**Background**

A national civil protection agency buys equipment by tender for its volunteer crews. After storms they inspect flood banks and forest edges on foot. They need a small unmanned fixed-wing aircraft in foam that one person can launch by hand, that flies a set route by autopilot and that sends back a live picture. There is no runway, and crews have no workshop.

**Goals**

- Fly for 0.3 hours on one battery, and get home against a wind of 10 m/s.
- Carry 40 g of camera gear in the nose, looking forward and about 20 degrees down, with nothing of the aircraft in the picture.
- Weigh no more than 750 g ready to fly.
- Withstand a 4 g turn or gust, and landings on its belly in short grass.
- Come apart by hand to fit a vehicle locker 550 mm long. A damaged wing or tail is replaced without soldering.
- Change the battery without tools.

**Constraints**

- Assembled, it must pass a vehicle door 850 mm wide, level and nose first.
- The agency's battery is fixed: 14.8 V, 1300 mAh, 30 x 35 x 75 mm, 150 g, with an XT30 plug. Drive power is 240 W.
- The camera is fixed: a box 38 mm wide, 38 mm high and 14 mm deep behind its lens block, with an M2 thread in the middle of each side.
- It is used in dry weather and full sun.
- 5,000 aircraft a year.
- The maker moulds foam and plastics. Its foam moulds fill no wall much thinner than 3 mm, and nobody on its airframe line solders.

# The design

**What the numbers ask for**

At the 750 g limit the aircraft weighs 7.4 N, and a 4 g turn asks 29.4 N of the wing. The battery holds 14.8 V x 1.3 Ah = 19.2 Wh. Using 80% of that over 0.3 h allows 51 W on average. To return against 10 m/s I choose a cruise of 16 m/s, and I size the control surfaces for a 25 m/s dive.

**Where the propellers can go**

One motor in the nose would turn in front of the camera. One behind the pod meets the tail boom. With the disc area of two 102 mm propellers it would be 144 mm across, so its shaft must stand almost 80 mm above the boom. Then 7.4 N of thrust pitches the nose down with about 0.6 Nm, and this changes with every throttle movement.

Two tractor motors on the wings, 125 mm either side of the centreline, avoid both problems. The lens is about 140 mm ahead of the discs. Uneven thrust also steers in yaw, so the fin needs no rudder. The price is that a stopped motor leaves 3.7 N x 0.125 m = 0.46 Nm of yaw, which the autopilot must remove by throttling back.

The discs reach 51 mm below the chord plane and the belly 65 mm, so 14 mm is left on the ground. That leaves little room for larger propellers.

**A wing in two halves**

A one-piece wing doesn't fit the locker. Two panels give 730 mm of span and about 10.5 square decimetres, counting the part through the pod. With a maximum lift coefficient of 1.1, 750 g stalls near 10 m/s. Stretching the tips to 850 mm would lower that by only 0.5 m/s, raise the root moment and leave no room in the door.

Each panel carries about 43% of the lift, centred 144 mm outside the root: 12.8 N x 0.144 m = 1.84 Nm. Foam can't carry that through a joint. A 6 x 4 mm carbon tube, 340 mm long, runs through the pod into a carbon sleeve in each wing. Its section modulus is 17 mm³, so it sees 108 MPa, where carbon tubes take 500 MPa or more in bending. The sleeves run on to 281 mm from the centreline, past the tube's ends.

Two snap hooks hold each panel. A hook tapers from 1.5 to 1.2 mm in thickness over 14 mm of reach. It comes free after 0.7 mm, and a post in the socket stops it at 1 mm, where the strain is about 1.5 x 1.35 x 1 / 14² = 1.0%. The pads are pinched inside the bay, with the hatches off. The front locating peg stands 2 mm higher than the rear one, so a wing can't go on upside down.

**A tail that draws off**

A one-piece body would be 672 mm long, also too long for the locker. The tail therefore sits on a 12 x 10.5 mm carbon boom that a collet holds in the pod. A red aluminium collar, turned by hand, shuts four jaws on it. A key stops roll, and two studs in a cross hole stop the boom creeping out.

The tailplane has 2.8 square decimetres, 0.34 m behind the balance point: a tail volume of about 0.6. At 25 m/s and a lift coefficient of 0.5 it makes 5.4 N. That bends the boom with about 1 Nm at the pod, or about 15 MPa.

**Thrust, current and endurance**

Each motor takes 120 W in bursts and turns a 102 mm propeller of 63.5 mm pitch at 28,000 rpm for 3.7 N. That needs 0.028 Nm. The motor gives 0.03 Nm at peak but 0.02 Nm continuously, so full throttle is for launch and climb only. In cruise, 17,500 rpm gives a pitch speed of 18.5 m/s.

Cruise takes 20 W a motor and about 6 W for electronics and servos. 15.4 Wh / 46 W = 0.33 h.

At 120 W a wing draws 8.1 A at 14.8 V, and 9 A once the battery sags to 13.3 V. Two 7 A blades a pole carry it through the wing root, behind a 12 A fuse.

**Hinges that foam can't form**

The usual foam hinge is a thinned web, but the moulds fill nothing much under 3 mm. A PET film 0.05 mm thick and 14 mm wide is glued into slits sawn in both edges instead. The glue works in shear, so the film can't peel.

An aileron is 230 x 45 mm. With a hinge coefficient of 0.2 at full throw, a 25 m/s dive loads it with 383 Pa x 0.0104 m² x 0.045 m x 0.2 = 0.036 Nm. A 12 mm servo arm on a 15.9 mm lever turns this into 0.027 Nm, against 0.04 Nm rated. Servo travel of 28 degrees moves the surface 21. The elevator is smaller and uses the same servo, pushrod and clevis.

**Balance and the battery bay**

Motors, wings and tail all sit behind the nose, so the battery goes well forward. Its middle is 46 mm ahead of the root's leading edge, while the spar is 51 mm behind it. A strap holds it to a plywood tray. The hatch above has magnets in front and a sprung latch behind. Power board, autopilot and video radio lie one behind the other on a second tray, so every socket is open from above.

**What 5,000 a year means for each family**

- Pod, wings, tail and hatches are steam-moulded bead foam, with draft, and 3 mm at the trailing edges. Wings part in the chord plane, and their wire channels open downward.
- Shells, fittings, covers and latch are injection moulded in ASA, which stands sunlight. Where screwed shells hold foam they press 0.25 mm into it on each side.
- Horns, boom socket and propellers are nylon. Motor plates are glass-filled nylon, because the nacelle shells squeeze them.
- Strips, battery tray and latch bridge are flat, so they are laser-cut plywood and need no mould.

Motors, servos, carbon tubes, connectors and electronic modules are bought.

**Leads without a soldering iron**

Every lead reaches the airframe line with its plug on. Servo, tip light and speed controller have in-line plugs in wells of the wing channels, and the motor plugs into its controller. One eight-blade connector joins wing to pod as the hooks click. The elevator lead runs through the boom, with a loose bight in the tail cone so that the boom can be drawn before the plug is pulled.

**Assembly and service**

Strips and trays go into the pod's lower half, then wing sockets and boom socket, then the deck closes over them. Nose and belly pan follow. Each wing is finished on its own, with motor and controller laid in together. The tail is built on its boom and pushed in. A motor comes out with a screwdriver and its plug.

**Check against the brief**

- Endurance 0.3 h: to be tested. Steady cruise gives 0.33 h, but a flight of 0.3 h leaves only 15.4 - 0.3 x 46 = 1.6 Wh for launch and climb, about 24 s at 240 W.
- Wind of 10 m/s: to be tested. A cruise of 16 m/s leaves 6 m/s over the ground, but the drag at that speed is an estimate.
- Camera: met for the view, 21 degrees down and clear of the aircraft, which lies wholly behind the lens's front face. The box camera weighs 24 g; at 40 g the balance point moves forward by 16 g x 0.2 m / 675 g = 5 mm, which is to be flown.
- Mass: 675 g is budgeted, or 691 g with 40 g of camera gear, against 750 g; to be weighed. Bought parts take about 312 g without screws, magnets and wires. The rest depends on light beads, and a dense packaging grade could break the limit, so their density must be specified.
- 4 g: met in the spar, at 108 MPa against 500 MPa. Foam and glue joints are to be tested, above all the boom socket's seat.
- Hand launch: to be tested. Only 35 mm separates pod and propeller disc, so the hand must hold the belly behind the discs. That alone doesn't save fingers, so the autopilot must be set (this isn't in the model yet) to keep both motors stopped until it has felt a forward push of 15 m/s², 0.7 s more have passed and the satellite receiver shows at least 4 m/s. A throw to 8 m/s over 1.5 m pushes with 21 m/s² for 0.38 s, so the motors start about 0.32 s after the hand lets go, with the aircraft 2.6 m away. This costs some height, up to 0.5 m before they start, as the wing stalls near 10 m/s. The test must also show that the motors stay stopped when a throw is begun and the aircraft isn't let go.
- Belly landing: to be tested. Three foam bars back the belly pan, and a skid guards the tail, but even short grass can stand higher than the 14 mm under the propellers, so the autopilot must stop them before touchdown.
- Locker: met. The longest piece is the pod with its antenna, 473 mm against 550 mm.
- Repair without solder: met, as both unplug. Refitting the tail means threading its lead through the pod again, which is slow and recurs at every stowing. A plug at the boom socket would end that, and has yet to be drawn.
- Battery change without tools: met, as latch, strap and plug open by hand. A rough latch ramp could raise the closing push from about 5 N toward 20 N, so it must be moulded smooth.
- Door: met at 730 mm against 850 mm.
- Battery and 240 W: met for the battery, with 3 mm free in front and 1.5 mm above. The motors take 2 x 120 W only in bursts; their safe length must be measured, and the agency asked whether that is enough.
- Dry weather: met. The servos are unsealed, so rain stays excluded.
- Full sun: to be tested. ASA stands it, but the foam and the nylon propellers are exposed too, and need UV-stabilised grades.
- 5,000 a year: met with moulded pieces, at about 20 aircraft a working day and minutes a shot. Assembly time has to be worked out.
- Set route and live picture: to be tested. Autopilot, satellite receiver and video radio are fitted, but the radio's range isn't known.

design.py (build123d, millimetres) builds the pieces and their assembly, and ends with product, the parts list, where each made piece names the folder of its shop programs. Its other words: bodies: what moves as one, the first standing still; joins: how the copies of a body hold; joints: a tree, each at 0 in the pose drawn; after: joints that move first; holds_by: the pair that keeps a setting, or hand, or load; stops: copies that meet at the end of a range; loops: pins that close a linkage; springs: their two ends; cables: drawn only; order: each copy with the way it comes from, and how far; show: about six seconds of the product at work; comes_out: pulls right out; flexes: a piece that bends as the hinge; in_place: wound, tied or threaded where it sits; yearly: how many are made in a year; spec: the ratings, loads, sizes and flows of such a product; aside: pushed off its place meanwhile; drives: what moves each axis; tools: tool points with their payload; balances: it walks, flies, swims or balances. Part 1 of 4:

FILE: design.py
"""Twin-motor foam UAV of 730 mm span. X runs to the left wing tip, Y aft, Z up.
Airframe pieces share one datum: the wing root's leading edge, on the centreline, in the chord plane."""

import math
from bisect import bisect
from functools import cache
from itertools import accumulate

from build123d import *


DATUM_HEIGHT = 65
DRAFT = 1
WALL = 1.3
GLUE = 0.05
FIT = 0.1
SQUEEZE = 0.25  # by which screwed shells press into the foam, a side
SCREW_D, PILOT_D, CLEAR_D, BOSS_D = 2.2, 1.7, 2.4, 4.4

# Wing
ROOT_X, ROOT_CHORD, TIP_X = 39.2, 176, 352
LEAD_SWEEP, TRAIL_SWEEP = 5, 7.5
WING_THICK, WING_CAMBER = 0.11, 0.02
TRAIL_EDGE = 3  # the least wall of moulded foam
WING_TIP = [(356, 28.5, 127, 0.92), (360, 32, 113, 0.73), (363, 38, 97, 0.48), (365, 50, 76, 0.16)]  # x, leading y, trailing y, share of thickness
LENS_ROOM = [(351, 29.5, 130, 0.75), (355.5, 31.5, 122, 0.65), (359, 35, 110, 0.48), (361.5, 41.5, 94, 0.24)]
LENS_END, LENS_SLANT = 65, 10
FLUTES, FLUTE_PITCH, FLUTE_AT, FLUTE_W, FLUTE_DEEP = 5, 4.5, (355, 49), 1.4, 0.5  # they run out along the span from this x, about this y
TIP_LIGHT, TIP_LIGHT_AT = (14, 4, 2.4), (TIP_X, 50, -0.6)
AILERON_X, AILERON_CHORD, END_GAP = (88, 318), 45, 3
HINGE_GAP, HINGE_BEVEL, UNDER_BEVEL = 1.4, 12, 22
HINGE_STRIP_L, STRIP_W, STRIP_T = 210, 14, 0.05
HINGE_SLIT, HINGE_SLIT_DEEP, HINGE_SLIT_R = 0.4, STRIP_W / 2 + 0.3, 12  # width, depth from the hinge line, radius of its run-out
THROW = 22
HORN_X = 203
AXIS_Z = 2.5  # spar, hooks and connector lie at this height
SPAR_Y, SPAR_D, SPAR_L = 51, 6, 340
SLEEVE_D, SLEEVE_X = 7.5, (41, 281)
SPAR_FLOAT, SPAR_STOP_D, SPAR_STOP_L = 1.25, 1.5, 7.3  # a pin across each sleeve stands this far from the spar's end, so that the wings always go home
SPAR_STOP_X = SPAR_L / 2 + SPAR_FLOAT + SPAR_STOP_D / 2
CRADLE_X, CRADLE = 149, (4, 10)  # slots left by the posts that carry the core of the sleeve's bore
CHANNEL_Z, CHANNEL_W, POWER_CHANNEL_W, LIGHT_CHANNEL_W = -1.8, 4.6, 5.6, 2.2
PLUG_WELL_X, PLUG_WELL_Z, LIGHT_LINK_X, SERVO_LINK_X = (66, 128), 7, 74, 98  # the servo's channel is deeper where its plugs stand on edge
DRIVE_WELL_X, DRIVE_WELL_Z, DRIVE_LINK_X = (60, 106), 8.2, 73  # so is the power channel

# Root fitting and wing socket
FITTING_Y, FITTING_DEEP, FITTING_TOP, FITTING_BOTTOM, FITTING_CORNER = (28, 116), 9, 17, 26, 10
ROOT_WALL, PLUG_RECESS, LEAD_IN = 1.8, (36, 9.6, 2), 0.8
ROOT_BEVELS = {1: (3, 1.6), -1: (6, 0.8)}  # width and drop, above and below
PEGS, PEG, PEG_L = [(33, AXIS_Z + 2), (111, AXIS_Z)], (3, 4), 6  # the front peg stands higher, so that no wing goes on upside down
HOOK_Y, HOOK_T, HOOK_H, HOOK_REACH, BARB, BARB_L, HOOK_POINT = (41, 103), 1.2, 5, 14, 0.8, 7, (0.9, 1.8)
HOOK_PAD_L, HOOK_FILLET = 4.5, 0.8  # the barb's flat is the pad that a finger presses
HOOK_GIVE, HOOK_STOP = 1, (2, 6)  # a post of the socket backs each pad and stops it after this travel; its thickness and height
PLUG_Y, PLUG_L, PLUG_H, PLUG_DEEP, BLADES, BLADE_PITCH = 77, 23, 7.6, 7, 8, 2.5
RECEPTACLE = (PLUG_L - 2, PLUG_H - 2)
LINK_HOLES, BOARD_T = (-15, 16.5), 1.6  # the uneven holes let a board in one way only
WING_BOARD, SOCKET_BOARD, LINK_CORNER = (39, 13.6), (39, 11.6), 3
WING_ROWS, SOCKET_ROWS = PLUG_H / 2 + 1.4, RECEPTACLE[1] / 2 + 1.4  # the wire holes lie clear of the connector's housing
WIRE_PADS = {"VBAT": -7.5, "GND": -2.5, "THROTTLE": 1.25, "+5V": 3.75, "LIGHT": 6.25, "SERVO": 8.75}  # along the board
BOARD_ROOM_X = 55.5
SOCKET_X, SOCKET_END, SOCKET_BORDER = 39, 119, 1.5
COLLAR_Y, COLLAR_H, COLLAR_DEEP = (28.5, 115.5), 14.6, 9

# Nacelle, motor and propeller
NACELLE_X, NACELLE_FRONT = 125, -12
NACELLE = [(NACELLE_FRONT, 11, 11, 11), (0, 11.5, 11.6, 11.6), (12, 11, 12.4, 11.6), (22, 9.5, 12.5, 11), (32, 6.5, 11.3, 9.5), (40, 4, 9.5, 6.5)]  # y, half width, top, bottom
SADDLE = [(20.5, -2), (20.5, 20), (18, 31), (13.5, 42)]  # half width, y
VENT_X, VENT_Y, VENT_W, VENT_L = 4, 9.5, 2, 14
LOWER_VENT, LOWER_VENT_Y = (13, 5), 25
LUG_X, LUG_Y, LUG_D, LUG_Z = 13.2, -6, 5, {1: 2, -1: -5}
LUG_WEB = [(9.4, NACELLE_FRONT + 0.3), (9.4, 4)]  # x and y from which the webs run out to each lug
POST_X, POST_Y, POST_END, POST_SEAT = 11, 30, -2, -8.6
PLATE_D, PLATE_FLATS, PLATE_T, PLATE_Y, THROAT_D = 19.6, 17.8, 2, -10.8, 17.6
CLAMP_GAP = 0.3  # the seam between the shells stands open, so that the lug screws squeeze the motor plate
LEAD_SLOT, LEAD_SLOT_R, LEAD_MOUTH, PLATE_BORE = (4.8, 2.6), 6.4, 2, 4  # the slots open to the rim, so that the leads go in with their plug on
MOTOR_D, MOTOR_L, MOTOR_BASE, MOTOR_PCD, SHAFT_D, PROP_PCD = 18, 13, 2.5, 9, 1.5, 5
PROP_D, PROP_PITCH, HUB_D, HUB_H, BLADE_EDGE, BLADE_CAMBER = 102, 63.5, 10, 5.5, 0.5, 0.04  # the trailing edge is the least land of a mould
BLADE = [(3, 6, 2.4), (11, 8.5, 1.8), (19, 11, 1.5), (27, 12, 1.3), (35, 11.5, 1.1), (43, 9.5, 1), (48, 7, 0.9), (PROP_D / 2, 3.5, 0.7)]  # radius, chord, thickness
PROP_POSE = {1: 25, -1: 45}
ESC, ESC_Y, ESC_TOP = (11, 24, 4), 27, CHANNEL_Z + 0.5

# Pod; rows are y, half width, top, bottom
NOSE_Y, JOINT_Y, POD_END = -131, -70, 208
NOSE = [(NOSE_Y, 22.5, 4.5, 28), (-129.5, 25.5, 7, 32), (-125, 27.5, 8.5, 37.5), (-115, 30.5, 11.5, 44),
        (-100, 33.5, 16.5, 50), (-85, 35.8, 20.5, 53.5), (JOINT_Y, 37.3, 24.5, 55.5)]
POD = [NOSE[-1], (-30, 38.8, 32.5, 58), (10, 39, 36, 58), (55, 39, 37, 58), (100, 39, 34.5, 55), (125, 37, 31.5, 50),
       (150, 33, 27, 42), (180, 25, 19.5, 29), (POD_END, 12.5, 11.5, 13)]
POD_FULL = (4, 5)
BAY_HALF, BAY_END, LEDGE_Z, TROUGH_HALF, TROUGH_Y, FLOOR_Z = 25, 112, -35, 16, (JOINT_Y - 5, 104), -48
CONE_BAY = [(BAY_HALF - 0.5, BAY_END - 5), (BAY_HALF - 0.5, 117), (28.5, 123), (26.5, 145), (22, 166)]  # half width, y
CONE_FLOOR, CONE_ROOF = -27, 12
# Cooling air enters under the chin, runs down the trough and through the radio's fins, and leaves by the belly and the rear cover
INLET, INLET_LIP_Y = (24, -47, -39.5), -92  # width, floor, roof
DUCT_Z, OUTLET_HALF, OUTLET_Y = -43, 11, (129, 140)
FRONT_RAIL_Z, RAIL_Z, RAMP_Y, HATCH_END, HATCH_WALL, SEAM = 10, 19, (-28, -4), 81, 5.5, 0.3
LIP_DEEP, FRONT_LIP, REAR_LIP = 5, (22, 27.5, -54, -38), (20.5, BAY_HALF - SEAM, 38, 62)  # x and y of the lips that key the hatch
REAR_HATCH, REAR_HATCH_CORNER = [(45, HATCH_END - 1), (45, 114), (24, 114), (22, 134)], 6
REAR_OPENING = [(23, BAY_END - 1), (22.5, 119), (16, 129)]  # it leaves room for a finger behind each rear wing hook
MAGNET_D, MAGNET_T, MAGNET_X, MAGNET_Y, REAR_MAGNET_Y = 6, 2, 31, -32, 104  # the front pairs stand back from the compass
SPIGOT_L, NOSE_BAY = 8, (40, -31, -4, -124)  # width, floor, roof, front
BATTERY_BAY = (41, -36, 5.5, -86.5)  # the battery reaches into the nose, to balance at the spar
COVER_T = 1.2
NOSE_COVER, NOSE_COVER_AT, NOSE_COVER_TILT, DOME_D, DOME_H, DOME_Y = [(15.5, -17), (18, 17)], (0, -101, 14.6), 17, 21, 8, -2
REAR_COVER, REAR_COVER_AT, REAR_COVER_TILT = [(14.5, -12.5), (10, 12.5)], (0, 159, 23.4), -13.5
LOUVRE, LOUVRE_Y, LOUVRE_PITCH, LOUVRES = (10, 1.6), -3, 3.6, 4
GPS, GPS_Z, GPS_HOLE_D = (20, 20, 7), 1, 11  # the hole passes the lead's plug
PAN_Y, PAN_HALF, PAN_TOP, PAN_CORNER, PAN_EDGE, PAN_WALL = (-56, 84), 34.8, -43, 8, 3.5, 1
PAN_RIM = [(19, -53), (29, PAN_TOP)]  # x and z: the rim dips at the ends, to follow the belly
PAN_PADS, PAN_PAD_L = (-38, 14, 66), 8  # foam bars that fill the pan from wall to wall and take the landing

# Camera
CAMERA, CAMERA_AT, CAMERA_TILT = (38, 14, 38), (0, -146, -18), 21
CHEEK_T, CHEEK_H, MOUNT_T, PIVOT_HOLE_D = 2, 8, 2, 2.2
MOUNT_PLATE = (36, -3, -26)  # width, top, bottom
LENS_BLOCK, LENS_D, LENS_L = (21, 7, 21), 14, 7
WIRE_HOLE, WIRE_HOLE_Z = (10, 5.5), -14  # passes the lead's plug

# Bay furniture
PLY_T = 2
STRIP_X, STRIP_WIDTH, STRIP_Y, STRIP_PITCH = 20.7, 8.4, (-60, 110), 5
TEE_HOLE_D, TEE_FLANGE, TEE_POCKET = 2.8, (5, 0.5), (5.4, 2)  # the trays' nuts are captive in the strips
TRAY_Z = LEDGE_Z + PLY_T
BATTERY, BATTERY_Y, STRAP_W, STRAP_T = (30, 75, 35), -46, 16, 1
BATTERY_TRAY, BATTERY_TRAY_Y, BATTERY_SCREWS, TRAY_WINDOW = (49, 55), -32.5, 22.5, (20, 36)
CONTROL_Y, CONTROL_T, CONTROL_SCREWS_Y = 80, 1.6, (5, 100)
CONTROL_TRAY = [(24, 1), (24, 105), (TROUGH_HALF - 0.5, 105), (TROUGH_HALF - 0.5, OUTLET_Y[1] - 0.5)]  # half width, y; its tongue roofs the air duct
AUTOPILOT, PAD, PAD_T, PAD_WINDOW = (36, 36, 10), (34, 34), 2, 16
POWER_Y, POWER_BOARD, POWER_HOLES, POWER_POST, POWER_WINDOW = 34, (44, 52), (18.5, 22.5), 5, (29, 54)
XT30_AT, FEED_X, FEED_Y, SIGNAL_Y, ELEVATOR_FEED, HEADER_AT, RADIO_PINS = (0, -21.5), 18, -10.5, 3, (0, 5.6), (8.5, 1.6), [(9, -1.7), (12, -1.7)]
HEADER_HOLES = [(k - 2.5) * 1.8 for k in range(6)]
XT30_PITCH, XT30_HOLE_D = 5, 2  # XT30: two pins at 5 mm
XT30_PINS = [(XT30_AT[0] + way * XT30_PITCH / 2, XT30_AT[1]) for way in (-1, 1)]
FEED_PINS = {side: [(side * FEED_X, FEED_Y + way * XT30_PITCH / 2) for way in (1, -1)] for side in (1, -1)}
BRIDGE, BRIDGE_Y = (62, 14), 73.5
RADIO, RADIO_Y, RADIO_HOLES, RADIO_POST = (26, 26, 6), 116, 20, 3  # four holes on a 20 mm square
RADIO_FIN, RADIO_FINS, RADIO_FIN_PITCH = (0.8, 11), 5, 3.2
RECEIVER, RECEIVER_Y = (18, 11, 4), 69

# Hatch latch
LATCH_TOP, LATCH_Y, LATCH_W, LATCH_DEEP, LATCH_WALL, LATCH_TRAVEL = 37.2, (31, 77), 12, 7.2, 1.2, 4
LATCH_POST_Y, LATCH_POST_L, LATCH_POST_W, LATCH_CATCH, LATCH_PLAY, TOE_W, TOE_GAP = 55, 10, 4, 3, 0.15, 3.6, 0.4
LATCH_RAMP, SHOULDER_L, SHOULDER_X, SHOULDER_H = 25, 22, (2.3, 3.8), 6  # the ramp's angle from upright
GRIP = [(54, 0), (72, 9), (75.5, 9), (74.5, 0)]
SPRING_D, SPRING_WIRE, SPRING_FREE, SPRING_COILS = 4, 0.45, 21, 14

# Boom
SOCKET_FLANGE, SOCKET_Y, PRONG_L, RIB_X, RIB_H = (28, 19, 2), 195, 23, (9.6, 11.4), 16
BOOM_D, BOOM_BORE, BOOM_Y = 12, 10.5, (SOCKET_Y, 362)  # it stands on the socket's flange when the studs click in
THREAD_D, THREAD_Y, JAW_Y, JAW_TIP_D, SLIT, SLIT_L = 16, (208.5, 218), 223, 13.8, 1.2, 10.5
NUT_D, NUT_Y, NUT_L, NUT_THREAD_L, NUT_RELIEF, NUT_CHAMFER, NUT_NOSE = 19, 210, 15.5, 7.5, 2, 0.4, (3, 1.5)
KEY_W, KEY_L, NOTCH_L = 2, 6, 7
STUD_Y, STUD_D, STUD_H, STUD_ANGLE, STUD_HOLE_D = 221, 2.4, 0.4, 45, 2.6  # two jaws carry studs, which the collar locks in a cross hole of the boom
ANTENNA_D, ANTENNA_FROM, ANTENNA_TO, COAX_D, COAX_Y = 6.4, (188, 33), (304, 9.6), 1.8, 166
TIE_Y, TIE_W, TIE_T, TIE_HEAD = 296, 2.5, 1, (3.5, 4.5, 4.5)  # a cable tie holds the antenna's far end to the boom
COAX_PLUG, COAX_NOSE, FERRULE_D = (3.4, 6), (2.4, 3), 3.6  # MMCX plug; the cover's hole passes it and then takes the ferrule

# Tail
TAIL_LEAD, TAIL_TRAIL, TAIL_PANEL, TAIL_THICK = 366, 463, (148, 385), 0.08
TAIL_TIP = [(153, 386.5, TAIL_TRAIL, 0.95), (157, 390, TAIL_TRAIL, 0.78), (159, 395, TAIL_TRAIL, 0.55), (160, 402, TAIL_TRAIL, 0.2)]
ELEVATOR_Y, ELEVATOR_HALF = 429, 123
STIFFENER_D, STIFFENER_L, STIFFENER_Y, STIFFENER_Z = 2, 260, 411.5, -2
BRACKET = [(335, 7.8, 7.8, 7.8), (350, 9.5, 8.8, 8.6), (366, 11, 9.9, 9.2), (395, 11.5, 10.2, 8.8), (415, 9, 10, 7.8), (426, 6.5, 9.8, 6.4)]
BRACKET_FULL, BRACKET_ROOMS = (2.5, 2.5), [(353, BOOM_Y[1] - 1.5), (BOOM_Y[1], 424)]
BRACKET_PLATE, BRACKET_CORNER = [(9, 362), (25, 386), (22, 404), (8, 425)], 8
SKID, SKID_T, SKID_CORNER = [(378, -7), (404, -23), (412, -23), (414, -7)], 1.3, 4  # it lands before screws, horn or elevator can
DECK_Z, BOLT_Y, BOLT_SEAT, STACK_Y, TAIL_SERVO_Y, STACK_SEAT = 9, 349, 8.2, (373, 418), 389, -9.4
FOOT_TOP, FOOT_NOTCH, FOOT_NOTCH_TOP = 27, (378.5, 409.5), 21
FOOT_BASE, FOOT_CROWN = (365, 426, 4.4), (375, 425, 3.9)  # front, back, half width
FIN = [(FOOT_TOP, 375, 468), (112, 431, 500.5)]  # z, leading y, trailing y
FIN_TIP = [(116, 434.5, 502, 0.95), (119, 439, 503, 0.75), (121, 446, 503.7, 0.25)]
FIN_HEEL = (426.3, 11)  # y and z from which its lower edge rises to the trailing edge
FIN_THICK, TONGUE_Y, TONGUE_T, TONGUE_H = 0.066, (383, 421), 4.4, 4.4

# Servos and linkages
SERVO, SERVO_AXIS, SERVO_LUG, LUG_DROP, LUG_HOLE = (20, 8.4, 17), 5, 4, 4, 2.3
SPLINE_D, SPLINE_TEETH, SPLINE_TOP = 3.9, 20, 4.6
ARM_R, ARM_Z, ARM_HUB_D, ARM_HUB_Z = 12, (3.9, 5.1), 6.4, (2.2, 5.4)
ARM_HOLE_D, ARM_CHAMFER = 1.1, 0.25  # the short land between the chamfers passes the rod's bends
WING_SERVO_Z, SERVO_BOSS_Z = -1, 4.5
ROD_D, ROD_BEND, ROD_Z, ROD_STEP, ROD_TAIL, LINK_L = 1, 1.5, 2.6, 3.8, 4, 40
CLEVIS_L, CLEVIS_FORK, CLEVIS_D, CLEVIS_GAP, CLEVIS_PIN = 15, 8, 3.2, 1.5, 1.2
LINK_PLAY = 0.05  # of the clevis pin in the horn
HORN_H, HORN_T, HORN_FLANGE, TANG, BUTTON_D = 13.5, 1.2, (7, 25, 12), (12, 17), 9
HORN_ROOT_T, HORN_ROOT_H = 2.6, 10
AILERON_SEATS, ELEVATOR_SEATS = (-2.4, 5.8), (2.2, -2.2)  # heights of the horn's flange and of its button
AILERON_TANG, ELEVATOR_TANG = (abs(flange - button) + COVER_T for flange, button in (AILERON_SEATS, ELEVATOR_SEATS))  # each ends flush with its button

# Plugs and their sockets: width, thickness and length
PLUG_GRIP, COAX_GRIP = 0.04, 0.01
XT30, XT30_H, XT30_INTO, XT30_GRIP = (10.2, 5.2), 9, 5.5, 6
DRIVE_PLUG, DRIVE_PINS = (13.6, 5.2), {"VBAT": -4.2, "GND": 0.8, "THROTTLE": 4.8}  # XT30(2+2), and where its leads enter
MOTOR_PLUG, MOTOR_PITCH = (11.8, 5.2), 3.5  # MR30
LEAD_PLUG, LEAD_INTO = (8.75, 4.15, 5.7), 3.7  # JST GH, six ways
SIGNAL_PLUG, SIGNAL_SOCKET, SIGNAL_INTO = (8.6, 3.3, 6.85), (9.9, 4.5, 6), 4.85  # JST PH, four ways
RADIO_PLUG, RADIO_INTO = (7.3, 5.7, 7.75), 4.5  # JST XH, two ways: it carries the pack's voltage, and enters no other socket
SERVO_PLUG, SERVO_SOCKET, SERVO_HEADER, SERVO_INTO = (7.9, 2.6, 14), (10.2, 4.2, 16), (10.2, 4.2, 8.5), 6  # JR servo connector
PH_PITCH, JR_PITCH = 2, 2.54
SIGNAL_WAYS = {net: (k - 1.5) * PH_PITCH for k, net in enumerate(("THROTTLE", "SERVO", "LIGHT", "+5V"))}  # along Y, in each wing's socket on the power board
ELEVATOR_WAYS = {net: (k - 1) * JR_PITCH for k, net in enumerate(("ELEVATOR", "+5V", "GND"))}  # along X, in the elevator servo's socket
LIGHT_PLUG, LIGHT_SOCKET, LIGHT_INTO = (4.2, 3, 4), (5.5, 4.2, 7), 2.5  # PicoBlade, two ways
PILOT_PORTS = {"supply": (10.5, 6), "outputs": (-10.5, 6), "receiver": (0, 6), "satellite": (10.5, 13.5), "radio": (0, 13.5)}
RADIO_PORTS, RADIO_SUPPLY, COAX_PORT = {"data": (0, -8.5), "camera": (-5.5, 0)}, (6, 0), (0, 8)

ON = (Align.CENTER, Align.CENTER, Align.MIN)
UNDER = (Align.CENTER, Align.CENTER, Align.MAX)
SIDES = (1, -1)


def tan(degrees):
    return math.tan(math.radians(degrees))


def lead(x):
    return (x - ROOT_X) * tan(LEAD_SWEEP)


def trail(x):
    return ROOT_CHORD - (x - ROOT_X) * tan(TRAIL_SWEEP)


def frame(origin, x, z):
    return Location(Plane(origin, x_dir=x, z_dir=z))


def twin(place, side):
    """The same place on the other side of the aircraft, for a piece that is symmetric about its own XZ plane."""
    p = Plane(place)
    return frame(*(Vector(side * v.X, v.Y, v.Z) for v in (p.origin, p.x_dir, p.z_dir)))


def block(x0, x1, y0, y1, z0, z1):
    return Solid.make_box(x1 - x0, y1 - y0, z1 - z0, Plane((x0, y0, z0)))


def oblong(x0, x1, y0, y1):
    return [(x0, y0), (x1, y0), (x1, y1), (x0, y1)]


def paired(half, centre=0):
    """A symmetric outline from its points on one side."""
    return [(centre + x, y) for x, y in half] + [(centre - x, y) for x, y in reversed(half)]


def grown(points, by):
    turn = math.copysign(1, sum(a[0] * b[1] - a[1] * b[0] for a, b in zip(points, points[1:] + points[:1])))
    normals = [Vector(b[1] - a[1], a[0] - b[0]).normalized() * turn for a, b in zip(points, points[1:] + points[:1])]
    return [Vector(*p) + (m + n) * (by / (1 + m.dot(n))) for p, m, n in zip(points, normals[-1:] + normals, normals)]


def prism(points, z0, z1, draft=0, plane=Plane.XY):
    """The outline, true at height 0, drawn out from z0 to z1; its walls lean outward from height 0 by the draft."""
    levels = [z0, 0, z1] if z0 < 0 < z1 and draft else [z0, z1]
    return Solid.make_loft([Wire.make_polygon([plane.from_local_coords((p.X, p.Y, z)) for p in grown(points, abs(z) * tan(draft))]) for z in levels], ruled=True)


def pocket(points, floor, mouth, draft=DRAFT, plane=Plane.XY):
    """The outline, true at its floor, widening toward its mouth."""
    return prism(points, *sorted((0, mouth - floor)), draft, plane.offset(floor))


def peg(x, y, d, tip, root, draft=DRAFT / 2, plane=Plane.XY):
    """A round boss or core pin, of diameter d at its tip and thicker toward its root."""
    way = plane.z_dir * math.copysign(1, root - tip)
    return Solid.make_cone(d / 2, d / 2 + abs(root - tip) * tan(draft), abs(root - tip), Plane(plane.from_local_coords((x, y, tip)), z_dir=way))


def nosed(points, tip, root, lead, length, draft=DRAFT, plane=Plane.XY):
    """A tongue that thickens toward its root, and narrows by lead over the last length of its tip."""
    neck = tip + math.copysign(length, root - tip)
    levels = ((tip, -lead), (neck, 0), (root, abs(root - neck) * tan(draft)))
    return Solid.make_loft([Wire.make_polygon([plane.from_local_coords((p.X, p.Y, z)) for p in grown(points, by)]) for z, by in levels], ruled=True)


def about(x, y, size, gap=0):
    return oblong(x - size[0] / 2 - gap, x + size[0] / 2 + gap, y - size[1] / 2 - gap, y + size[1] / 2 + gap)


def channel(path, width):
    """The outline of a groove along a path."""
    ways = [(Vector(*b) - Vector(*a)).normalized() for a, b in zip(path, path[1:])]
    normals = [Vector(w.Y, -w.X) for w in ways]
    out = [(m + n) * (width / 2 / (1 + m.dot(n))) for m, n in zip(normals[:1] + normals, normals + normals[-1:])]
    return [(p[0] + o.X, p[1] + o.Y) for p, o in zip(path, out)] + [(p[0] - o.X, p[1] - o.Y) for p, o in zip(path[::-1], out[::-1])]


def airfoil(station, nose, tail, thick, camber=0, grow=0, side=0, plane=Plane.YZ):
    """A NACA four-digit section of the given thickness in mm, with a blunt trailing edge; side gives its upper or lower half."""
    def point(u, way):
        s = 0.01 * u + 0.99 * u * u
        half = 5 * thick * (0.2969 * u - 0.126 * u ** 2 - 0.3516 * u ** 4 + 0.2843 * u ** 6 - 0.1036 * u ** 8) + TRAIL_EDGE / 2 * s
        mean = camber * thick * (1 - ((s - 0.4) / (0.4 if s < 0.4 else 0.6)) ** 2)
        return Vector(nose + s * (tail - nose), mean + way * half)

    edges = []
    for way in (side,) if side else SIDES:
        points = []
        for k in range(15):
            along = (point(k / 14 + 1e-4, way) - point(k / 14, way)).normalized()
            p = point(k / 14, way) + (Vector(-along.Y, along.X) * way if k else Vector(-1, 0)) * max(grow, grow * (1 - (k / 14) ** 16))
            points.append(plane.from_local_coords((p.X if k < 14 else tail, p.Y, station)))
        edges.append(Edge.make_spline(points, parameters=list(range(15))))
    if side:
        corner = plane.from_local_coords((tail, 0, station))
        return Wire([*edges, Edge.make_line(edges[0] @ 1, corner), Edge.make_line(corner, edges[0] @ 0)])
    return Wire([*edges, Edge.make_line(edges[0] @ 1, edges[1] @ 1)])


def wing_section(x, grow=0, side=0):
    return airfoil(x, lead(x), trail(x), WING_THICK * (trail(x) - lead(x)), WING_CAMBER / WING_THICK, grow, side)


def wing_panel(x0, x1, grow0=0, grow1=None, side=0):
    return Solid.make_loft([wing_section(x0, grow0, side), wing_section(x1, grow0 if grow1 is None else grow1, side)], ruled=True)


def wing_tip(rows, start=()):
    thick = WING_THICK * (trail(TIP_X) - lead(TIP_X))
    return Solid.make_loft([*start, *(airfoil(x, a, b, thick * share, WING_CAMBER / WING_THICK) for x, a, b, share in rows)])


def tail_section(x, grow=0, side=0):
    nose = TAIL_LEAD + (TAIL_PANEL[1] - TAIL_LEAD) * abs(x) / TAIL_PANEL[0]
    return airfoil(x, nose, TAIL_TRAIL, TAIL_THICK * (TAIL_TRAIL - nose), 0, grow, side)


def tail_panel(half, grow=0, side=0):
    return Solid.make_loft([tail_section(x, grow, side) for x in (-half, 0, half)], ruled=True)


def arch(x, y, half, high, full):
    """Half a superellipse from side to side, which leans in from the parting plane by the draft."""
    lean = tan(1.5 * DRAFT) * abs(high)
    turns = [k * math.pi / 400 for k in range(401)]
    rise = [math.sin(t) ** (2 / full) if 0 < k < 400 else 0 for k, t in enumerate(turns)]
    fine = [Vector(x + (half - lean * r) * math.copysign(abs(math.cos(t)) ** (2 / full), math.cos(t)), y, high * r) for t, r in zip(turns, rise)]
    run = [0, *accumulate((b - a).length for a, b in zip(fine, fine[1:]))]
    spots = [(bisect(run, s := run[-1] * k / 12) - 1, s) for k in range(1, 12)]
    points = [fine[0], *(fine[i] + (fine[i + 1] - fine[i]) * ((s - run[i]) / (run[i + 1] - run[i])) for i, s in spots), fine[-1]]
    ways = [Vector(-lean, 0, way * high).normalized() * (run[-1] / 12) for way in SIDES]
    return Edge.make_spline(points, ways, parameters=list(range(13)), scale=False)


def even(rows, count):
    """Rows at even steps, on curves that pass through the given ones and never overshoot them."""
    steps = [math.hypot(b[0] - a[0], max(abs(v - u) for u, v in zip(a[1:], b[1:]))) for a, b in zip(rows, rows[1:])]
    rates = [[(v - u) / h for u, v in zip(a, b)] for a, b, h in zip(rows, rows[1:], steps)]
    slopes = [rates[0], *([2 * p * q / (p + q) if p * q > 0 else 0 for p, q in zip(a, b)] for a, b in zip(rates, rates[1:])), rates[-1]]
    out = []
    for i in range(count):
        s, k = i * sum(steps) / (count - 1), 0
        while k < len(steps) - 1 and s > steps[k]:
            s, k = s - steps[k], k + 1
        t, h = s / steps[k], steps[k]
        out.append([(1 + 2 * t) * (1 - t) ** 2 * a + t * (1 - t) ** 2 * h * p + t * t * (3 - 2 * t) * b + t * t * (t - 1) * h * q
                    for a, b, p, q in zip(rows[k], rows[k + 1], slopes[k], slopes[k + 1])])
    return out


def hull(rows, side=0, full=(2, 2), inset=0, x=0, count=14):
    """A smooth body along Y through rows of y, half width, top and bottom; side gives what lies above or below the chord plane."""
    wires = []
    for y, half, top, bottom in even(rows, count):
        edges = [arch(x, y, half - inset, top - inset, full[0]), arch(x, y, half - inset, inset - bottom, full[1])]
        wires.append(Wire([edges[side < 0], Edge.make_line(edges[0] @ 0, edges[0] @ 1)] if side else edges))
    return Solid.make_loft(wires)


def pod_half(y):
    rows = even(POD, 200)
    return min(rows, key=lambda r: abs(r[0] - y))[1]


# Frames: the linkages are laid out about the hinge lines, with Y aft
AIR = Pos(0, 0, DATUM_HEIGHT)
AILERON_HINGE = Pos(HORN_X, trail(HORN_X) - AILERON_CHORD, 0) * Rot(0, 0, -TRAIL_SWEEP)
ELEVATOR_HINGE = Pos(0, ELEVATOR_Y, 0)
AILERON_HORN = AILERON_HINGE * frame((0, 0, AILERON_SEATS[0]), (0, 1, 0), (0, 0, -1))
ELEVATOR_HORN = ELEVATOR_HINGE * frame((-ARM_R, 0, ELEVATOR_SEATS[0]), (0, 1, 0), (0, 0, 1))
WING_SERVO_Y = -math.sqrt(LINK_L ** 2 - (AILERON_SEATS[0] - HORN_H - WING_SERVO_Z + ARM_R) ** 2)
WING_SERVO = AILERON_HINGE * frame((-ROD_Z, WING_SERVO_Y, WING_SERVO_Z), (0, -1, 0), (1, 0, 0))
TAIL_SERVO = frame((0, TAIL_SERVO_Y, DECK_Z + LUG_DROP), (0, -1, 0), (0, 0, 1))
SERVO_SCREWS_X = (SERVO_AXIS + LUG_HOLE, SERVO_AXIS - SERVO[0] - LUG_HOLE)
MOTOR = frame((NACELLE_X, PLATE_Y, 0), (0, 0, 1), (0, -1, 0))
PAN_AT = Pos(0, sum(PAN_Y) / 2, PAN_TOP)
NOSE_COVER_PLANE = Plane(Pos(NOSE_COVER_AT) * Rot(NOSE_COVER_TILT, 0, 0))
REAR_COVER_PLANE = Plane(Pos(REAR_COVER_AT) * Rot(REAR_COVER_TILT, 0, 0))
ACROSS = Plane((0, 0, 0), x_dir=(1, 0, 0), z_dir=(0, -1, 0))  # x and z of the airframe; heights run forward
POWER_ROUTE = [(50, 73), (NACELLE_X - 14, 73), (NACELLE_X, 59), (NACELLE_X, ESC_Y)]
SERVO_ROUTE = [(50, 84), (150, 84), (183, 79)]
LIGHT_ROUTE = [(140, 84), (178, 38), (TIP_X + 2, 47)]
HATCH_LINE = [(JOINT_Y - 1, FRONT_RAIL_Z), (RAMP_Y[0], FRONT_RAIL_Z), (RAMP_Y[1], RAIL_Z), (HATCH_END, RAIL_Z)]
MAGNET_SEATS = ((MAGNET_Y, FRONT_RAIL_Z), (REAR_MAGNET_Y, RAIL_Z))
TEE_Y = (BATTERY_TRAY_Y - BATTERY_SCREWS, BATTERY_TRAY_Y + BATTERY_SCREWS, *CONTROL_SCREWS_Y)
LATCH_FLOOR = LATCH_TOP - LATCH_DEEP
SPRING_Y = (LATCH_Y[0] + LATCH_WALL, LATCH_POST_Y - LATCH_POST_L / 2)
SPRING_Z = LATCH_FLOOR + LATCH_WALL + SPRING_D / 2 + 2 * FIT
KEY_Z = -BOOM_D / 2
STUD_PLANE = Plane(Pos(0, STUD_Y, 0) * Rot(0, STUD_ANGLE, 0))
AFT = frame((0, 0, 0), (0, 0, 1), (0, 1, 0))
BOOM_AT = Pos(0, BOOM_Y[0], 0) * AFT


def hinge_room(hinge, way, gap=HINGE_GAP / 2):
    """All that lies aft of the bevelled face on one side of a hinge line: way is -1 for the fixed edge, 1 for the moving one."""
    profile = [(way * (gap + 12 * tan(UNDER_BEVEL)), -12), (way * gap, 0), (way * (gap + 16 * tan(HINGE_BEVEL)), 16), (80, 16), (80, -12)]
    return prism(profile, -160, 160, plane=Plane.YZ).moved(hinge)


def hinge_slit(hinge, way):
    """The slit that takes one half of a hinge strip: way is -1 in the fixed edge, 1 in the moving one."""
    with BuildPart() as slit:
        with BuildSketch():
            with Locations((0, way * (HINGE_SLIT_DEEP - HINGE_SLIT_R))):
                SlotCenterToCenter(HINGE_STRIP_L, 2 * HINGE_SLIT_R)
        extrude(amount=HINGE_SLIT / 2, both=True)
    return slit.part.moved(hinge)


def horn_seats(horn, depth):
    """The flat for a horn's flange, the slot for its tang and the flat for its button."""
    x0, x1, width = HORN_FLANGE
    return [s.moved(horn) for s in (
        block(x0 - FIT, x1 + FIT, -width / 2 - FIT, width / 2 + FIT, 0, 5),
        prism(oblong(TANG[0] - FIT, TANG[1] + FIT, -HORN_T / 2 - FIT, HORN_T / 2 + FIT), -12, 1),
        Solid.make_cylinder(BUTTON_D / 2 + FIT, 5, Plane((sum(TANG) / 2, 0, -depth), z_dir=(0, 0, -1))))]


def fitting_outline(deep, gap=0):
    (y0, y1), x = FITTING_Y, ROOT_X + FITTING_DEEP
    lean = FITTING_DEEP * tan(DRAFT)
    points = [(ROOT_X, y0), (x, y0 + lean), (ROOT_X + deep, y0 + FITTING_CORNER), (ROOT_X + deep, y1 - FITTING_CORNER), (x, y1 - lean), (ROOT_X, y1)]
    return [(p.X, p.Y) for p in grown(points, gap)]


def fitting_inside(gap=0):
    return wing_panel(ROOT_X - 2, ROOT_X + 30, -1.7 - gap, -0.3 - gap)


def lens_outline(gap=0):
    return [(TIP_X - 5, 0), (TIP_X + 20, 0), (TIP_X + 20, LENS_END + gap - 20 * tan(LENS_SLANT)), (TIP_X - 5, LENS_END + gap + 5 * tan(LENS_SLANT))]


def collar_outline(gap=0):
    return oblong(COLLAR_Y[0] - gap, COLLAR_Y[1] + gap, AXIS_Z - COLLAR_H / 2 - gap, AXIS_Z + COLLAR_H / 2 + gap)


def socket_flange(x0, x1, gap=0):
    section = Face(wing_section(ROOT_X, SOCKET_BORDER + gap)).moved(Pos(x0 - ROOT_X, 0, 0))
    return Solid.extrude(section, (x1 - x0, 0, 0)) & block(x0 - 1, x1 + 1, -10, SOCKET_END + gap, -30, 30)


def socket_room(side):
    """The window and the recess that a wing socket takes in the pod's wall."""
    inner = SOCKET_X - ROOT_WALL
    room = socket_flange(inner, SOCKET_X + 6, FIT) + prism(collar_outline(GLUE), BAY_HALF - 5 - inner, 0.5, 0, Plane.YZ.offset(inner))
    return room if side > 0 else room.mirror(Plane.YZ)


def boom_socket_room():
    """The seat of the boom socket's barrel, flange and prongs between the pod shells."""
    width, height, thick = SOCKET_FLANGE
    front = SOCKET_Y - thick
    return [peg(0, 0, THREAD_D + 4.5 * FIT, -POD_END - 1, -front, plane=ACROSS),
            prism(oblong(-width / 2 - 0.3, width / 2 + 0.3, front - 0.25, SOCKET_Y + 0.25), -height / 2 - FIT, height / 2 + FIT, -DRAFT),
            block(-width / 2 - FIT, width / 2 + FIT, front - PRONG_L - 0.5, front, -1.3, 1.3),
            *(prism(oblong(*sorted((side * (RIB_X[0] - 0.35), side * (RIB_X[1] + 0.35))), front - PRONG_L - 0.5, front + 0.5), -RIB_H / 2 - 0.3, RIB_H / 2 + 0.3, -DRAFT)
              for side in SIDES),
            Solid.make_cylinder(BOOM_BORE / 2, 35, ACROSS.offset(-front))]


def cover_seat(outline, plane):
    return pocket([(p.X, p.Y) for p in grown(paired(outline), FIT)], 0, 4, 18, plane)


def pan_body(inset):
    """The belly pan's outside, or what lies so far within it; its origin is the middle of its rim."""
    with BuildPart() as body:
        with BuildSketch():
            RectangleRounded(2 * (PAN_HALF - inset), PAN_Y[1] - PAN_Y[0] - 2 * inset, PAN_CORNER - inset)
        extrude(amount=inset - DATUM_HEIGHT - PAN_TOP, taper=2 * DRAFT)
        fillet(body.faces().sort_by(Axis.Z)[0].edges(), PAN_EDGE - inset)
    return body.part


def pan_seat():
    """All that lies below the pan's rim, from end to end of the pan."""
    profile = paired([*PAN_RIM, (50, PAN_TOP), (50, -70)])
    return prism(profile, -PAN_Y[1] - 5, 5 - PAN_Y[0], plane=ACROSS) & pocket(oblong(-55, 55, PAN_Y[0] - FIT, PAN_Y[1] + FIT), PAN_TOP + 1, -71, 2 * DRAFT)


def mirrored(piece):
    with BuildPart() as part:
        add(piece)
        mirror(about=Plane.YZ, mode=Mode.REPLACE)
    return part.part


# Foam pieces, moulded from polypropylene beads

def wing_servo_pocket():
    length, width, height = SERVO
    aft = WING_SERVO_Y - SERVO_AXIS + length
    fore = WING_SERVO_Y - SERVO_AXIS
    top = -ROD_Z
    outline = [(top - height, fore), (top - LUG_DROP - 0.4, fore), (top - LUG_DROP - 0.4, fore - SERVO_LUG),
               (top + 8, fore - SERVO_LUG), (top + 8, WING_SERVO_Y + 8), (top, WING_SERVO_Y + 8),
               (top, aft + SERVO_LUG), (top - LUG_DROP - 0.4, aft + SERVO_LUG), (top - LUG_DROP - 0.4, aft), (top - height, aft)]
    return pocket([(p.X, p.Y) for p in grown(outline, GLUE)], WING_SERVO_Z + width / 2, -12).moved(AILERON_HINGE)


def sleeve_bore(start=SLEEVE_X[0]):
    return Solid.make_cylinder(SLEEVE_D / 2 + GLUE, SLEEVE_X[1] - start, Plane((start, SPAR_Y, AXIS_Z), z_dir=(1, 0, 0)))


def cradles():
    """A slot under the middle of the sleeve's bore, and one at its end."""
    return [pocket(about(CRADLE_X, SPAR_Y, CRADLE), AXIS_Z, -12), pocket(about(SLEEVE_X[1] + CRADLE[0] / 2 - 1, SPAR_Y, CRADLE), AXIS_Z + 2.5, -12)]


@cache
def make_wing_left(slit=True):
    root = [(ROOT_X, -10), (ROOT_X, SOCKET_END), *((pod_half(y) + 0.5, y) for y in (128, 140, 153, 166, 180)), (0, 180), (0, -10)]
    plug, esc, step = MOTOR_PLUG[0] / 2 + 3 * FIT, ESC[0] / 2 + FIT, ESC_Y - ESC[1] / 2 + 1
    controller = [(plug, 0), (plug, step), (esc, step + 1), (esc, ESC_Y + ESC[1] / 2 + 1)]
    with BuildPart() as wing:
        add(wing_panel(20, TIP_X))
        add(wing_tip(WING_TIP, [wing_section(TIP_X)]) - prism(lens_outline(GLUE), -15, 15, DRAFT / 2))
        add(prism(root, -20, 20, DRAFT / 2), mode=Mode.SUBTRACT)
        # Aileron bay and the slit for its hinge strip
        add(hinge_room(AILERON_HINGE, -1) & prism(oblong(AILERON_X[0] - END_GAP, AILERON_X[1] + END_GAP, 60, 200), -11, 15, DRAFT), mode=Mode.SUBTRACT)
        if slit:
            add(hinge_slit(AILERON_HINGE, -1), mode=Mode.SUBTRACT)
        # Seat of the root fitting, and room for its board
        for side, deep in zip(SIDES, (FITTING_TOP, FITTING_BOTTOM)):
            add(prism(fitting_outline(deep, FIT), *sorted((0, side * 20))) - fitting_inside(GLUE), mode=Mode.SUBTRACT)
        add(prism(oblong(30, ROOT_X + FITTING_DEEP + FIT, FITTING_Y[0] - 2 * FIT, FITTING_Y[1] + 2 * FIT), -20, 20, DRAFT / 2), mode=Mode.SUBTRACT)
        add(prism(oblong(30, BOARD_ROOM_X, PLUG_Y - WING_BOARD[0] / 2 - 1, PLUG_Y + WING_BOARD[0] / 2 + 1), -20, 20, DRAFT / 2), mode=Mode.SUBTRACT)
        # The spar sleeve is glued into a moulded bore
        add(sleeve_bore(), mode=Mode.SUBTRACT)
        add(cradles(), mode=Mode.SUBTRACT)
        # Pockets and wire channels in the underside
        add(wing_servo_pocket(), mode=Mode.SUBTRACT)
        add(pocket(paired(controller, NACELLE_X), ESC_TOP, -12), mode=Mode.SUBTRACT)
        for route, width in ((POWER_ROUTE, POWER_CHANNEL_W), (SERVO_ROUTE, CHANNEL_W), (LIGHT_ROUTE, LIGHT_CHANNEL_W)):
            add(pocket(channel(route, width), CHANNEL_Z, -12), mode=Mode.SUBTRACT)
        add(pocket(channel([(x, SERVO_ROUTE[0][1]) for x in PLUG_WELL_X], CHANNEL_W - 3 * FIT), PLUG_WELL_Z, CHANNEL_Z - 1, DRAFT / 2), mode=Mode.SUBTRACT)
        add(pocket(channel([(x, POWER_ROUTE[0][1]) for x in DRIVE_WELL_X], DRIVE_PLUG[1] + 2 * GLUE), DRIVE_WELL_Z, CHANNEL_Z - 1, DRAFT / 2), mode=Mode.SUBTRACT)
        # Where a channel crosses the bore it opens into it, and leaves no thin skin
        for route, width in ((POWER_ROUTE, POWER_CHANNEL_W), (LIGHT_ROUTE[:2], LIGHT_CHANNEL_W)):
            band = pocket(oblong(60, 200, SPAR_Y - CRADLE[1] / 2, SPAR_Y + CRADLE[1] / 2), AXIS_Z + 1, -12)
            add(pocket(channel(route, width - 2 * FIT), AXIS_Z, CHANNEL_Z - 1) & band, mode=Mode.SUBTRACT)
        for side in SIDES:
            add([peg(NACELLE_X + side * POST_X, POST_Y, BOSS_D + 0.4, 0, z, DRAFT) for z in (20, -20)], mode=Mode.SUBTRACT)
    return wing.part


def make_wing_right():
    return mirrored(make_wing_left())


@cache
def make_aileron_left(slit=True):
    with BuildPart() as aileron:
        add(wing_panel(AILERON_X[0] - 5, AILERON_X[1] + 5))
        add(hinge_room(AILERON_HINGE, 1), mode=Mode.INTERSECT)
        add(prism(oblong(*AILERON_X, 60, 200), -11, 15, -DRAFT), mode=Mode.INTERSECT)
        if slit:
            add(hinge_slit(AILERON_HINGE, 1), mode=Mode.SUBTRACT)
        add(horn_seats(AILERON_HORN, AILERON_SEATS[1] - AILERON_SEATS[0]), mode=Mode.SUBTRACT)
    return aileron.part


def make_aileron_right():
    return mirrored(make_aileron_left())


def tail_servo_well(gap):
    return oblong(-SERVO[1] / 2 - gap, SERVO[1] / 2 + gap, TAIL_SERVO_Y - SERVO_AXIS - gap, TAIL_SERVO_Y - SERVO_AXIS + SERVO[0] + gap)


def stiffener_slot():
    return pocket(oblong(-STIFFENER_L / 2 - 0.5, STIFFENER_L / 2 + 0.5, STIFFENER_Y - STIFFENER_D / 2 - GLUE, STIFFENER_Y + STIFFENER_D / 2 + GLUE),
                  STIFFENER_Z + STIFFENER_D / 2, -10)


def make_tailplane(slit=True):
    thick = TAIL_THICK * (TAIL_TRAIL - TAIL_PANEL[1])
    tip = Solid.make_loft([tail_section(TAIL_PANEL[0]), *(airfoil(x, a, b, thick * share) for x, a, b, share in TAIL_TIP)])
    with BuildPart() as tail:
        add([tail_panel(TAIL_PANEL[0]), tip, tip.mirror(Plane.YZ)])
        add(hinge_room(ELEVATOR_HINGE, -1) & prism(oblong(-ELEVATOR_HALF - END_GAP, ELEVATOR_HALF + END_GAP, 400, 480), -11, 15, DRAFT), mode=Mode.SUBTRACT)
        if slit:
            add(hinge_slit(ELEVATOR_HINGE, -1), mode=Mode.SUBTRACT)
        add(prism(tail_servo_well(0.3), -10, 10, DRAFT), mode=Mode.SUBTRACT)
        add(stiffener_slot(), mode=Mode.SUBTRACT)
        add([peg(0, y, BOSS_D + 0.8, 0, z, DRAFT) for y in STACK_Y for z in (10, -10)], mode=Mode.SUBTRACT)
    return tail.part


def make_elevator(slit=True):
    with BuildPart() as elevator:
        add(tail_panel(ELEVATOR_HALF + 5))
        add(hinge_room(ELEVATOR_HINGE, 1), mode=Mode.INTERSECT)
        add(prism(oblong(-ELEVATOR_HALF, ELEVATOR_HALF, 400, 480), -11, 15, -DRAFT), mode=Mode.INTERSECT)
        if slit:
            add(hinge_slit(ELEVATOR_HINGE, 1), mode=Mode.SUBTRACT)
        add(horn_seats(ELEVATOR_HORN, ELEVATOR_SEATS[0] - ELEVATOR_SEATS[1]), mode=Mode.SUBTRACT)
    return elevator.part


def make_fin():
    upright = Plane((0, 0, 0), x_dir=(0, 1, 0), z_dir=(0, 0, 1))
    share = (DECK_Z - FOOT_TOP) / (FIN[1][0] - FOOT_TOP)
    sole = [u + share * (v - u) for u, v in zip(*FIN)]
    root, top = (airfoil(z, a, b, FIN_THICK * (b - a), plane=upright) for z, a, b in (sole, FIN[1]))
    thick = FIN_THICK * (FIN[1][2] - FIN[1][1])
    with BuildPart() as fin:
        add(Solid.make_loft([root, top], ruled=True))
        add(Solid.make_loft([top, *(airfoil(z, a, b, thick * share, plane=upright) for z, a, b, share in FIN_TIP)]))
        # Cut away for the foot, and for the elevator's travel behind it
        under = [(350, FOOT_TOP), (FIN_HEEL[0], FOOT_TOP), FIN_HEEL, (FIN[0][2] + 1, FOOT_TOP), (FIN[0][2] + 1, 0), (350, 0)]
        add(prism(under, -10, 10, plane=Plane.YZ), mode=Mode.SUBTRACT)
        with Locations((0, sum(TONGUE_Y) / 2, FOOT_TOP)):
            Box(TONGUE_T, TONGUE_Y[1] - TONGUE_Y[0], TONGUE_H, align=UNDER)
    return fin.part

def tub_bays():
    """The bay with its ledges, pockets for the trays' nuts, the trough, the tail cone's bay, and the air duct with its outlet."""
    return [pocket(oblong(-BAY_HALF, BAY_HALF, JOINT_Y - 5, BAY_END), LEDGE_Z, 1, DRAFT / 2),
            *(peg(side * STRIP_X, y, TEE_POCKET[0], LEDGE_Z - TEE_POCKET[1], LEDGE_Z + 1, DRAFT) for side in SIDES for y in TEE_Y),
            pocket(oblong(-TROUGH_HALF, TROUGH_HALF, *TROUGH_Y), FLOOR_Z, LEDGE_Z + 1), pocket(paired(CONE_BAY), CONE_FLOOR, 1),
            pocket(oblong(-TROUGH_HALF, TROUGH_HALF, TROUGH_Y[1] - 1, OUTLET_Y[0] + 2), DUCT_Z, CONE_FLOOR + 1),
            pocket(oblong(-TROUGH_HALF, TROUGH_HALF, OUTLET_Y[0], OUTLET_Y[1]), LEDGE_Z, CONE_FLOOR + 1),
            pocket(oblong(-OUTLET_HALF, OUTLET_HALF, OUTLET_Y[0], OUTLET_Y[1] - 0.5), DUCT_Z - 10, LEDGE_Z + 1)]


def pan_pads():
    inside = pan_body(PAN_WALL).moved(PAN_AT)
    return [inside & pocket(oblong(-40, 40, y - PAN_PAD_L / 2, y + PAN_PAD_L / 2), -DATUM_HEIGHT, PAN_TOP + 1) for y in PAN_PADS]


def make_pod_tub():
    with BuildPart() as tub:
        add(hull(POD, -1, POD_FULL, count=20))
        add(pan_seat(), mode=Mode.SUBTRACT)
        add(pan_pads())
        for room in tub_bays():
            add(room, mode=Mode.SUBTRACT)
        add([socket_room(side) for side in SIDES], mode=Mode.SUBTRACT)
        add(boom_socket_room(), mode=Mode.SUBTRACT)
    return tub.part


def hatch_room(gap=0, lean=1):
    """All that lies above the hatch line and ahead of the hatch's end."""
    front, *others = HATCH_LINE
    end, top = HATCH_END - gap, RAIL_Z + 30
    return prism([front, *((y - gap, z) for y, z in others), (end + lean * 30 * tan(DRAFT), top), (front[0], top)], -60, 60, plane=Plane.YZ)


def lip_outline(lip, side, gap=0):
    return oblong(*sorted((side * (lip[0] - gap), side * (lip[1] + gap))), lip[2] - gap, lip[3] + gap)


def hatch_lips():
    """Two lips drop into rebates of the front rails, two between the bay's walls."""
    return [nosed(lip_outline(lip, side), rail - LIP_DEEP, rail + 13.5, 1, 2.5, DRAFT / 2) for lip, rail in ((FRONT_LIP, FRONT_RAIL_Z), (REAR_LIP, RAIL_Z)) for side in SIDES]


def rear_hatch_room(gap=0, lean=1):
    wires = []
    for rise in (0, 26):
        outline = Face(Wire.make_polygon([(p.X, p.Y, RAIL_Z + rise) for p in grown(paired(REAR_HATCH), lean * rise * tan(DRAFT / 2) - gap)]))
        wires.append(outline.fillet_2d(REAR_HATCH_CORNER, [v for v in outline.vertices() if abs(v.X) < MAGNET_X]).outer_wire())
    return Solid.make_loft(wires, ruled=True)


def antenna_opening():
    return paired([(8, REAR_COVER_AT[1] - 9), (6, REAR_COVER_AT[1] + 9.5)])


def deck_bays():
    return [pocket(paired(CONE_BAY), CONE_ROOF, -1)]


def deck_openings():
    return [prism(oblong(-BAY_HALF, BAY_HALF, JOINT_Y - 5, BAY_END), 0, 45, DRAFT / 2),
            *(pocket(lip_outline(FRONT_LIP, side, SEAM), FRONT_RAIL_Z - LIP_DEEP - 0.5, FRONT_RAIL_Z + 1) for side in SIDES),
            pocket(paired(REAR_OPENING), CONE_ROOF, 45), pocket(antenna_opening(), CONE_ROOF, 45)]


def make_pod_deck():
    with BuildPart() as deck:
        add(hull(POD, 1, POD_FULL, count=20))
        add([hatch_room(), rear_hatch_room()], mode=Mode.SUBTRACT)
        add(deck_openings(), mode=Mode.SUBTRACT)
        add(deck_bays(), mode=Mode.SUBTRACT)
        add([socket_room(side) for side in SIDES], mode=Mode.SUBTRACT)
        add(boom_socket_room(), mode=Mode.SUBTRACT)
        add(cover_seat(REAR_COVER, REAR_COVER_PLANE), mode=Mode.SUBTRACT)
        with Locations((0, BRIDGE_Y, RAIL_Z)):
            Box(BRIDGE[0] + 2 * FIT, BRIDGE[1] + 2 * FIT, PLY_T, align=UNDER, mode=Mode.SUBTRACT)
        with Locations(*((side * MAGNET_X, *seat) for seat in MAGNET_SEATS for side in SIDES)):
            Cylinder(MAGNET_D / 2 + GLUE, MAGNET_T, align=UNDER, mode=Mode.SUBTRACT)
    return deck.part


def latch_outline(gap=0):
    return oblong(-LATCH_W / 2 - gap, LATCH_W / 2 + gap, LATCH_Y[0] - gap, LATCH_Y[1] + gap)


def hatch_hollow(more=0):
    rows = [(y, BAY_HALF + 1, top - HATCH_WALL, bottom) for y, half, top, bottom in [(JOINT_Y + 8, 36, 25, 50), *POD[1:4], (HATCH_END + 4, 39, 35.5, 50)]]
    return hull(rows, 0, POD_FULL, -more, count=10) & prism(oblong(-40, 40, JOINT_Y + 10, HATCH_END - 4), -1, 40, -DRAFT)


def make_hatch():
    with BuildPart() as hatch:
        add(hull(POD, 1, POD_FULL, count=20))
        add(hatch_room(SEAM, -1), mode=Mode.INTERSECT)
        add(pocket(oblong(-60, 60, JOINT_Y - 5, JOINT_Y + SEAM), 0, 40), mode=Mode.SUBTRACT)
        add(hatch_hollow() - pocket(latch_outline(3), LATCH_FLOOR - 4, 45), mode=Mode.SUBTRACT)
        add(hatch_lips())
        # Seat of the latch guide, and the hole for the hook
        add(pocket(latch_outline(GLUE), LATCH_FLOOR, 45), mode=Mode.SUBTRACT)
        add(pocket(oblong(-5, 5, SPRING_Y[1] - LATCH_TRAVEL - 1, SPRING_Y[1] + SHOULDER_L + 1), RAIL_Z, LATCH_FLOOR + 1), mode=Mode.SUBTRACT)
        with Locations(*((side * MAGNET_X, MAGNET_Y, FRONT_RAIL_Z) for side in SIDES)):
            Cylinder(MAGNET_D / 2 + GLUE, MAGNET_T, align=ON, mode=Mode.SUBTRACT)
    return hatch.part


def rear_hatch_hollow():
    return pocket(paired([(23, HATCH_END + 5), (23, BAY_END - 4), (16, BAY_END + 2), (15, REAR_OPENING[1][1] - 2)]), RAIL_Z + 7.5, RAIL_Z - 1)


def make_rear_hatch():
    with BuildPart() as hatch:
        add(hull(POD, 1, POD_FULL, count=20))
        add(rear_hatch_room(SEAM, -1), mode=Mode.INTERSECT)
        add(hatch_room(-SEAM), mode=Mode.SUBTRACT)
        add(rear_hatch_hollow(), mode=Mode.SUBTRACT)
        with Locations(*((side * MAGNET_X, REAR_MAGNET_Y, RAIL_Z) for side in SIDES)):
            Cylinder(MAGNET_D / 2 + GLUE, MAGNET_T, align=ON, mode=Mode.SUBTRACT)
    return hatch.part


def nose_top_pockets():
    x, y, _ = NOSE_COVER_AT
    return [cover_seat(NOSE_COVER, NOSE_COVER_PLANE), pocket(oblong(-GPS[0] / 2 - 0.5, GPS[0] / 2 + 0.5, y - GPS[1] / 2 - 0.5, y + GPS[1] / 2 + 0.5), GPS_Z, 25),
            peg(0, y, GPS_HOLE_D, NOSE_BAY[2] - 2, GPS_Z + 1, DRAFT)]


def nose_bays():
    """The camera lead's bay, the battery's bay and the air duct under them."""
    bays = ((NOSE_BAY, BATTERY_BAY[3] + 1), (BATTERY_BAY, JOINT_Y + SPIGOT_L + 1), ((*INLET, INLET_LIP_Y - 1), JOINT_Y + SPIGOT_L + 1))
    return [pocket(oblong(-width / 2, width / 2, floor, roof), -front, -end, plane=ACROSS) for (width, floor, roof, front), end in bays]


def make_nose():
    with BuildPart() as nose:
        add(hull(NOSE, 0, POD_FULL, count=22))
        # Two cheeks key it into the tub
        add(pocket(oblong(0.3 - BAY_HALF, BAY_HALF - 0.3, LEDGE_Z + 0.3, -1), -JOINT_Y - SPIGOT_L, -JOINT_Y, plane=ACROSS))
        add(nose_bays(), mode=Mode.SUBTRACT)
        add(pocket(about(0, WIRE_HOLE_Z, WIRE_HOLE), -NOSE_BAY[3] - 1, 1 - NOSE_Y, plane=ACROSS), mode=Mode.SUBTRACT)
        # A furrow under the chin leads the air to the duct's lip
        add(pocket(oblong(-INLET[0] / 2 - 0.5, INLET[0] / 2 + 0.5, -DATUM_HEIGHT, INLET[2] + 0.5), -INLET_LIP_Y, 1 - NOSE_Y, plane=ACROSS), mode=Mode.SUBTRACT)
        add(nose_top_pockets(), mode=Mode.SUBTRACT)
    return nose.part


# Injection mouldings of the wing

def hook_way(y):
    """The barbs point away from each other, so that a pinch frees the wing."""
    return math.copysign(1, y - sum(HOOK_Y) / 2)


def barb_window(y):
    a, b = sorted((y + hook_way(y) * HOOK_T / 2, y + hook_way(y) * (HOOK_T / 2 + 1.6)))
    return pocket(oblong(a, b, AXIS_Z - HOOK_H / 2, AXIS_Z + HOOK_H / 2), ROOT_X - HOOK_REACH, ROOT_X + ROOT_WALL + 1, 0.7 * DRAFT, Plane.YZ)


def root_bevel(side, deeper=0):
    """What a bevel takes off the root fitting's edge: side 1 is the upper one."""
    wide, drop = ROOT_BEVELS[side]
    slope = wing_panel(ROOT_X - wide / 2, ROOT_X + 1.5 * wide, 0.6 - 1.5 * drop - deeper, 0.6 + drop / 2 - deeper)
    return block(ROOT_X - 1, ROOT_X + wide + 0.5, FITTING_Y[0] - 3, FITTING_Y[1] + 3, *sorted((AXIS_Z, side * 20))) - slope


def plug_recess(gap=0):
    """The recess round the connector runs out through the upper bevel."""
    width, height, _ = PLUG_RECESS
    return oblong(PLUG_Y - width / 2 - gap, PLUG_Y + width / 2 + gap, AXIS_Z - height / 2 - gap, 20)


def wing_hook(y):
    """A tapered blade on a filleted root. Its barb runs on as a flat pad, whose back is relieved so that it lands flat on its stop."""
    way, catch, (point_t, point_h), back = hook_way(y), ROOT_X - HOOK_REACH, HOOK_POINT, -HOOK_T / 2
    pad, tip, face, foot = catch - HOOK_PAD_L, catch - BARB_L, HOOK_T / 2 + BARB, 2 * HOOK_FILLET
    plan = [(ROOT_X + 1, HOOK_T / 2), (catch, HOOK_T / 2), (catch, face), (pad, face - 0.1), (tip, point_t), (tip, 0), (catch, back),
            (ROOT_X, back - 0.3), (ROOT_X, back - foot), (ROOT_X + 1, back - foot)]
    flank = [(HOOK_H / 2 + foot, ROOT_X + 0.5), (HOOK_H / 2 + foot, ROOT_X), (HOOK_H / 2, ROOT_X), (HOOK_H / 2 - 0.25, pad), (point_h / 2, tip - 0.1)]
    with BuildPart() as hook:
        with BuildSketch(Plane.XY.offset(AXIS_Z)):
            outline = Polygon(*((x, y + way * v) for x, v in plan), align=None)
            fillet(outline.vertices().sort_by_distance((ROOT_X, y + way * back))[0], HOOK_FILLET)
        extrude(amount=HOOK_H, both=True)
        with BuildSketch(Plane.XZ.offset(-y)):
            outline = Polygon(*((x, z) for z, x in paired(flank, AXIS_Z)), align=None)
            fillet(outline.vertices().sort_by_distance((ROOT_X, AXIS_Z))[:2], HOOK_FILLET)
        extrude(amount=HOOK_H, both=True, mode=Mode.INTERSECT)
    return hook.part
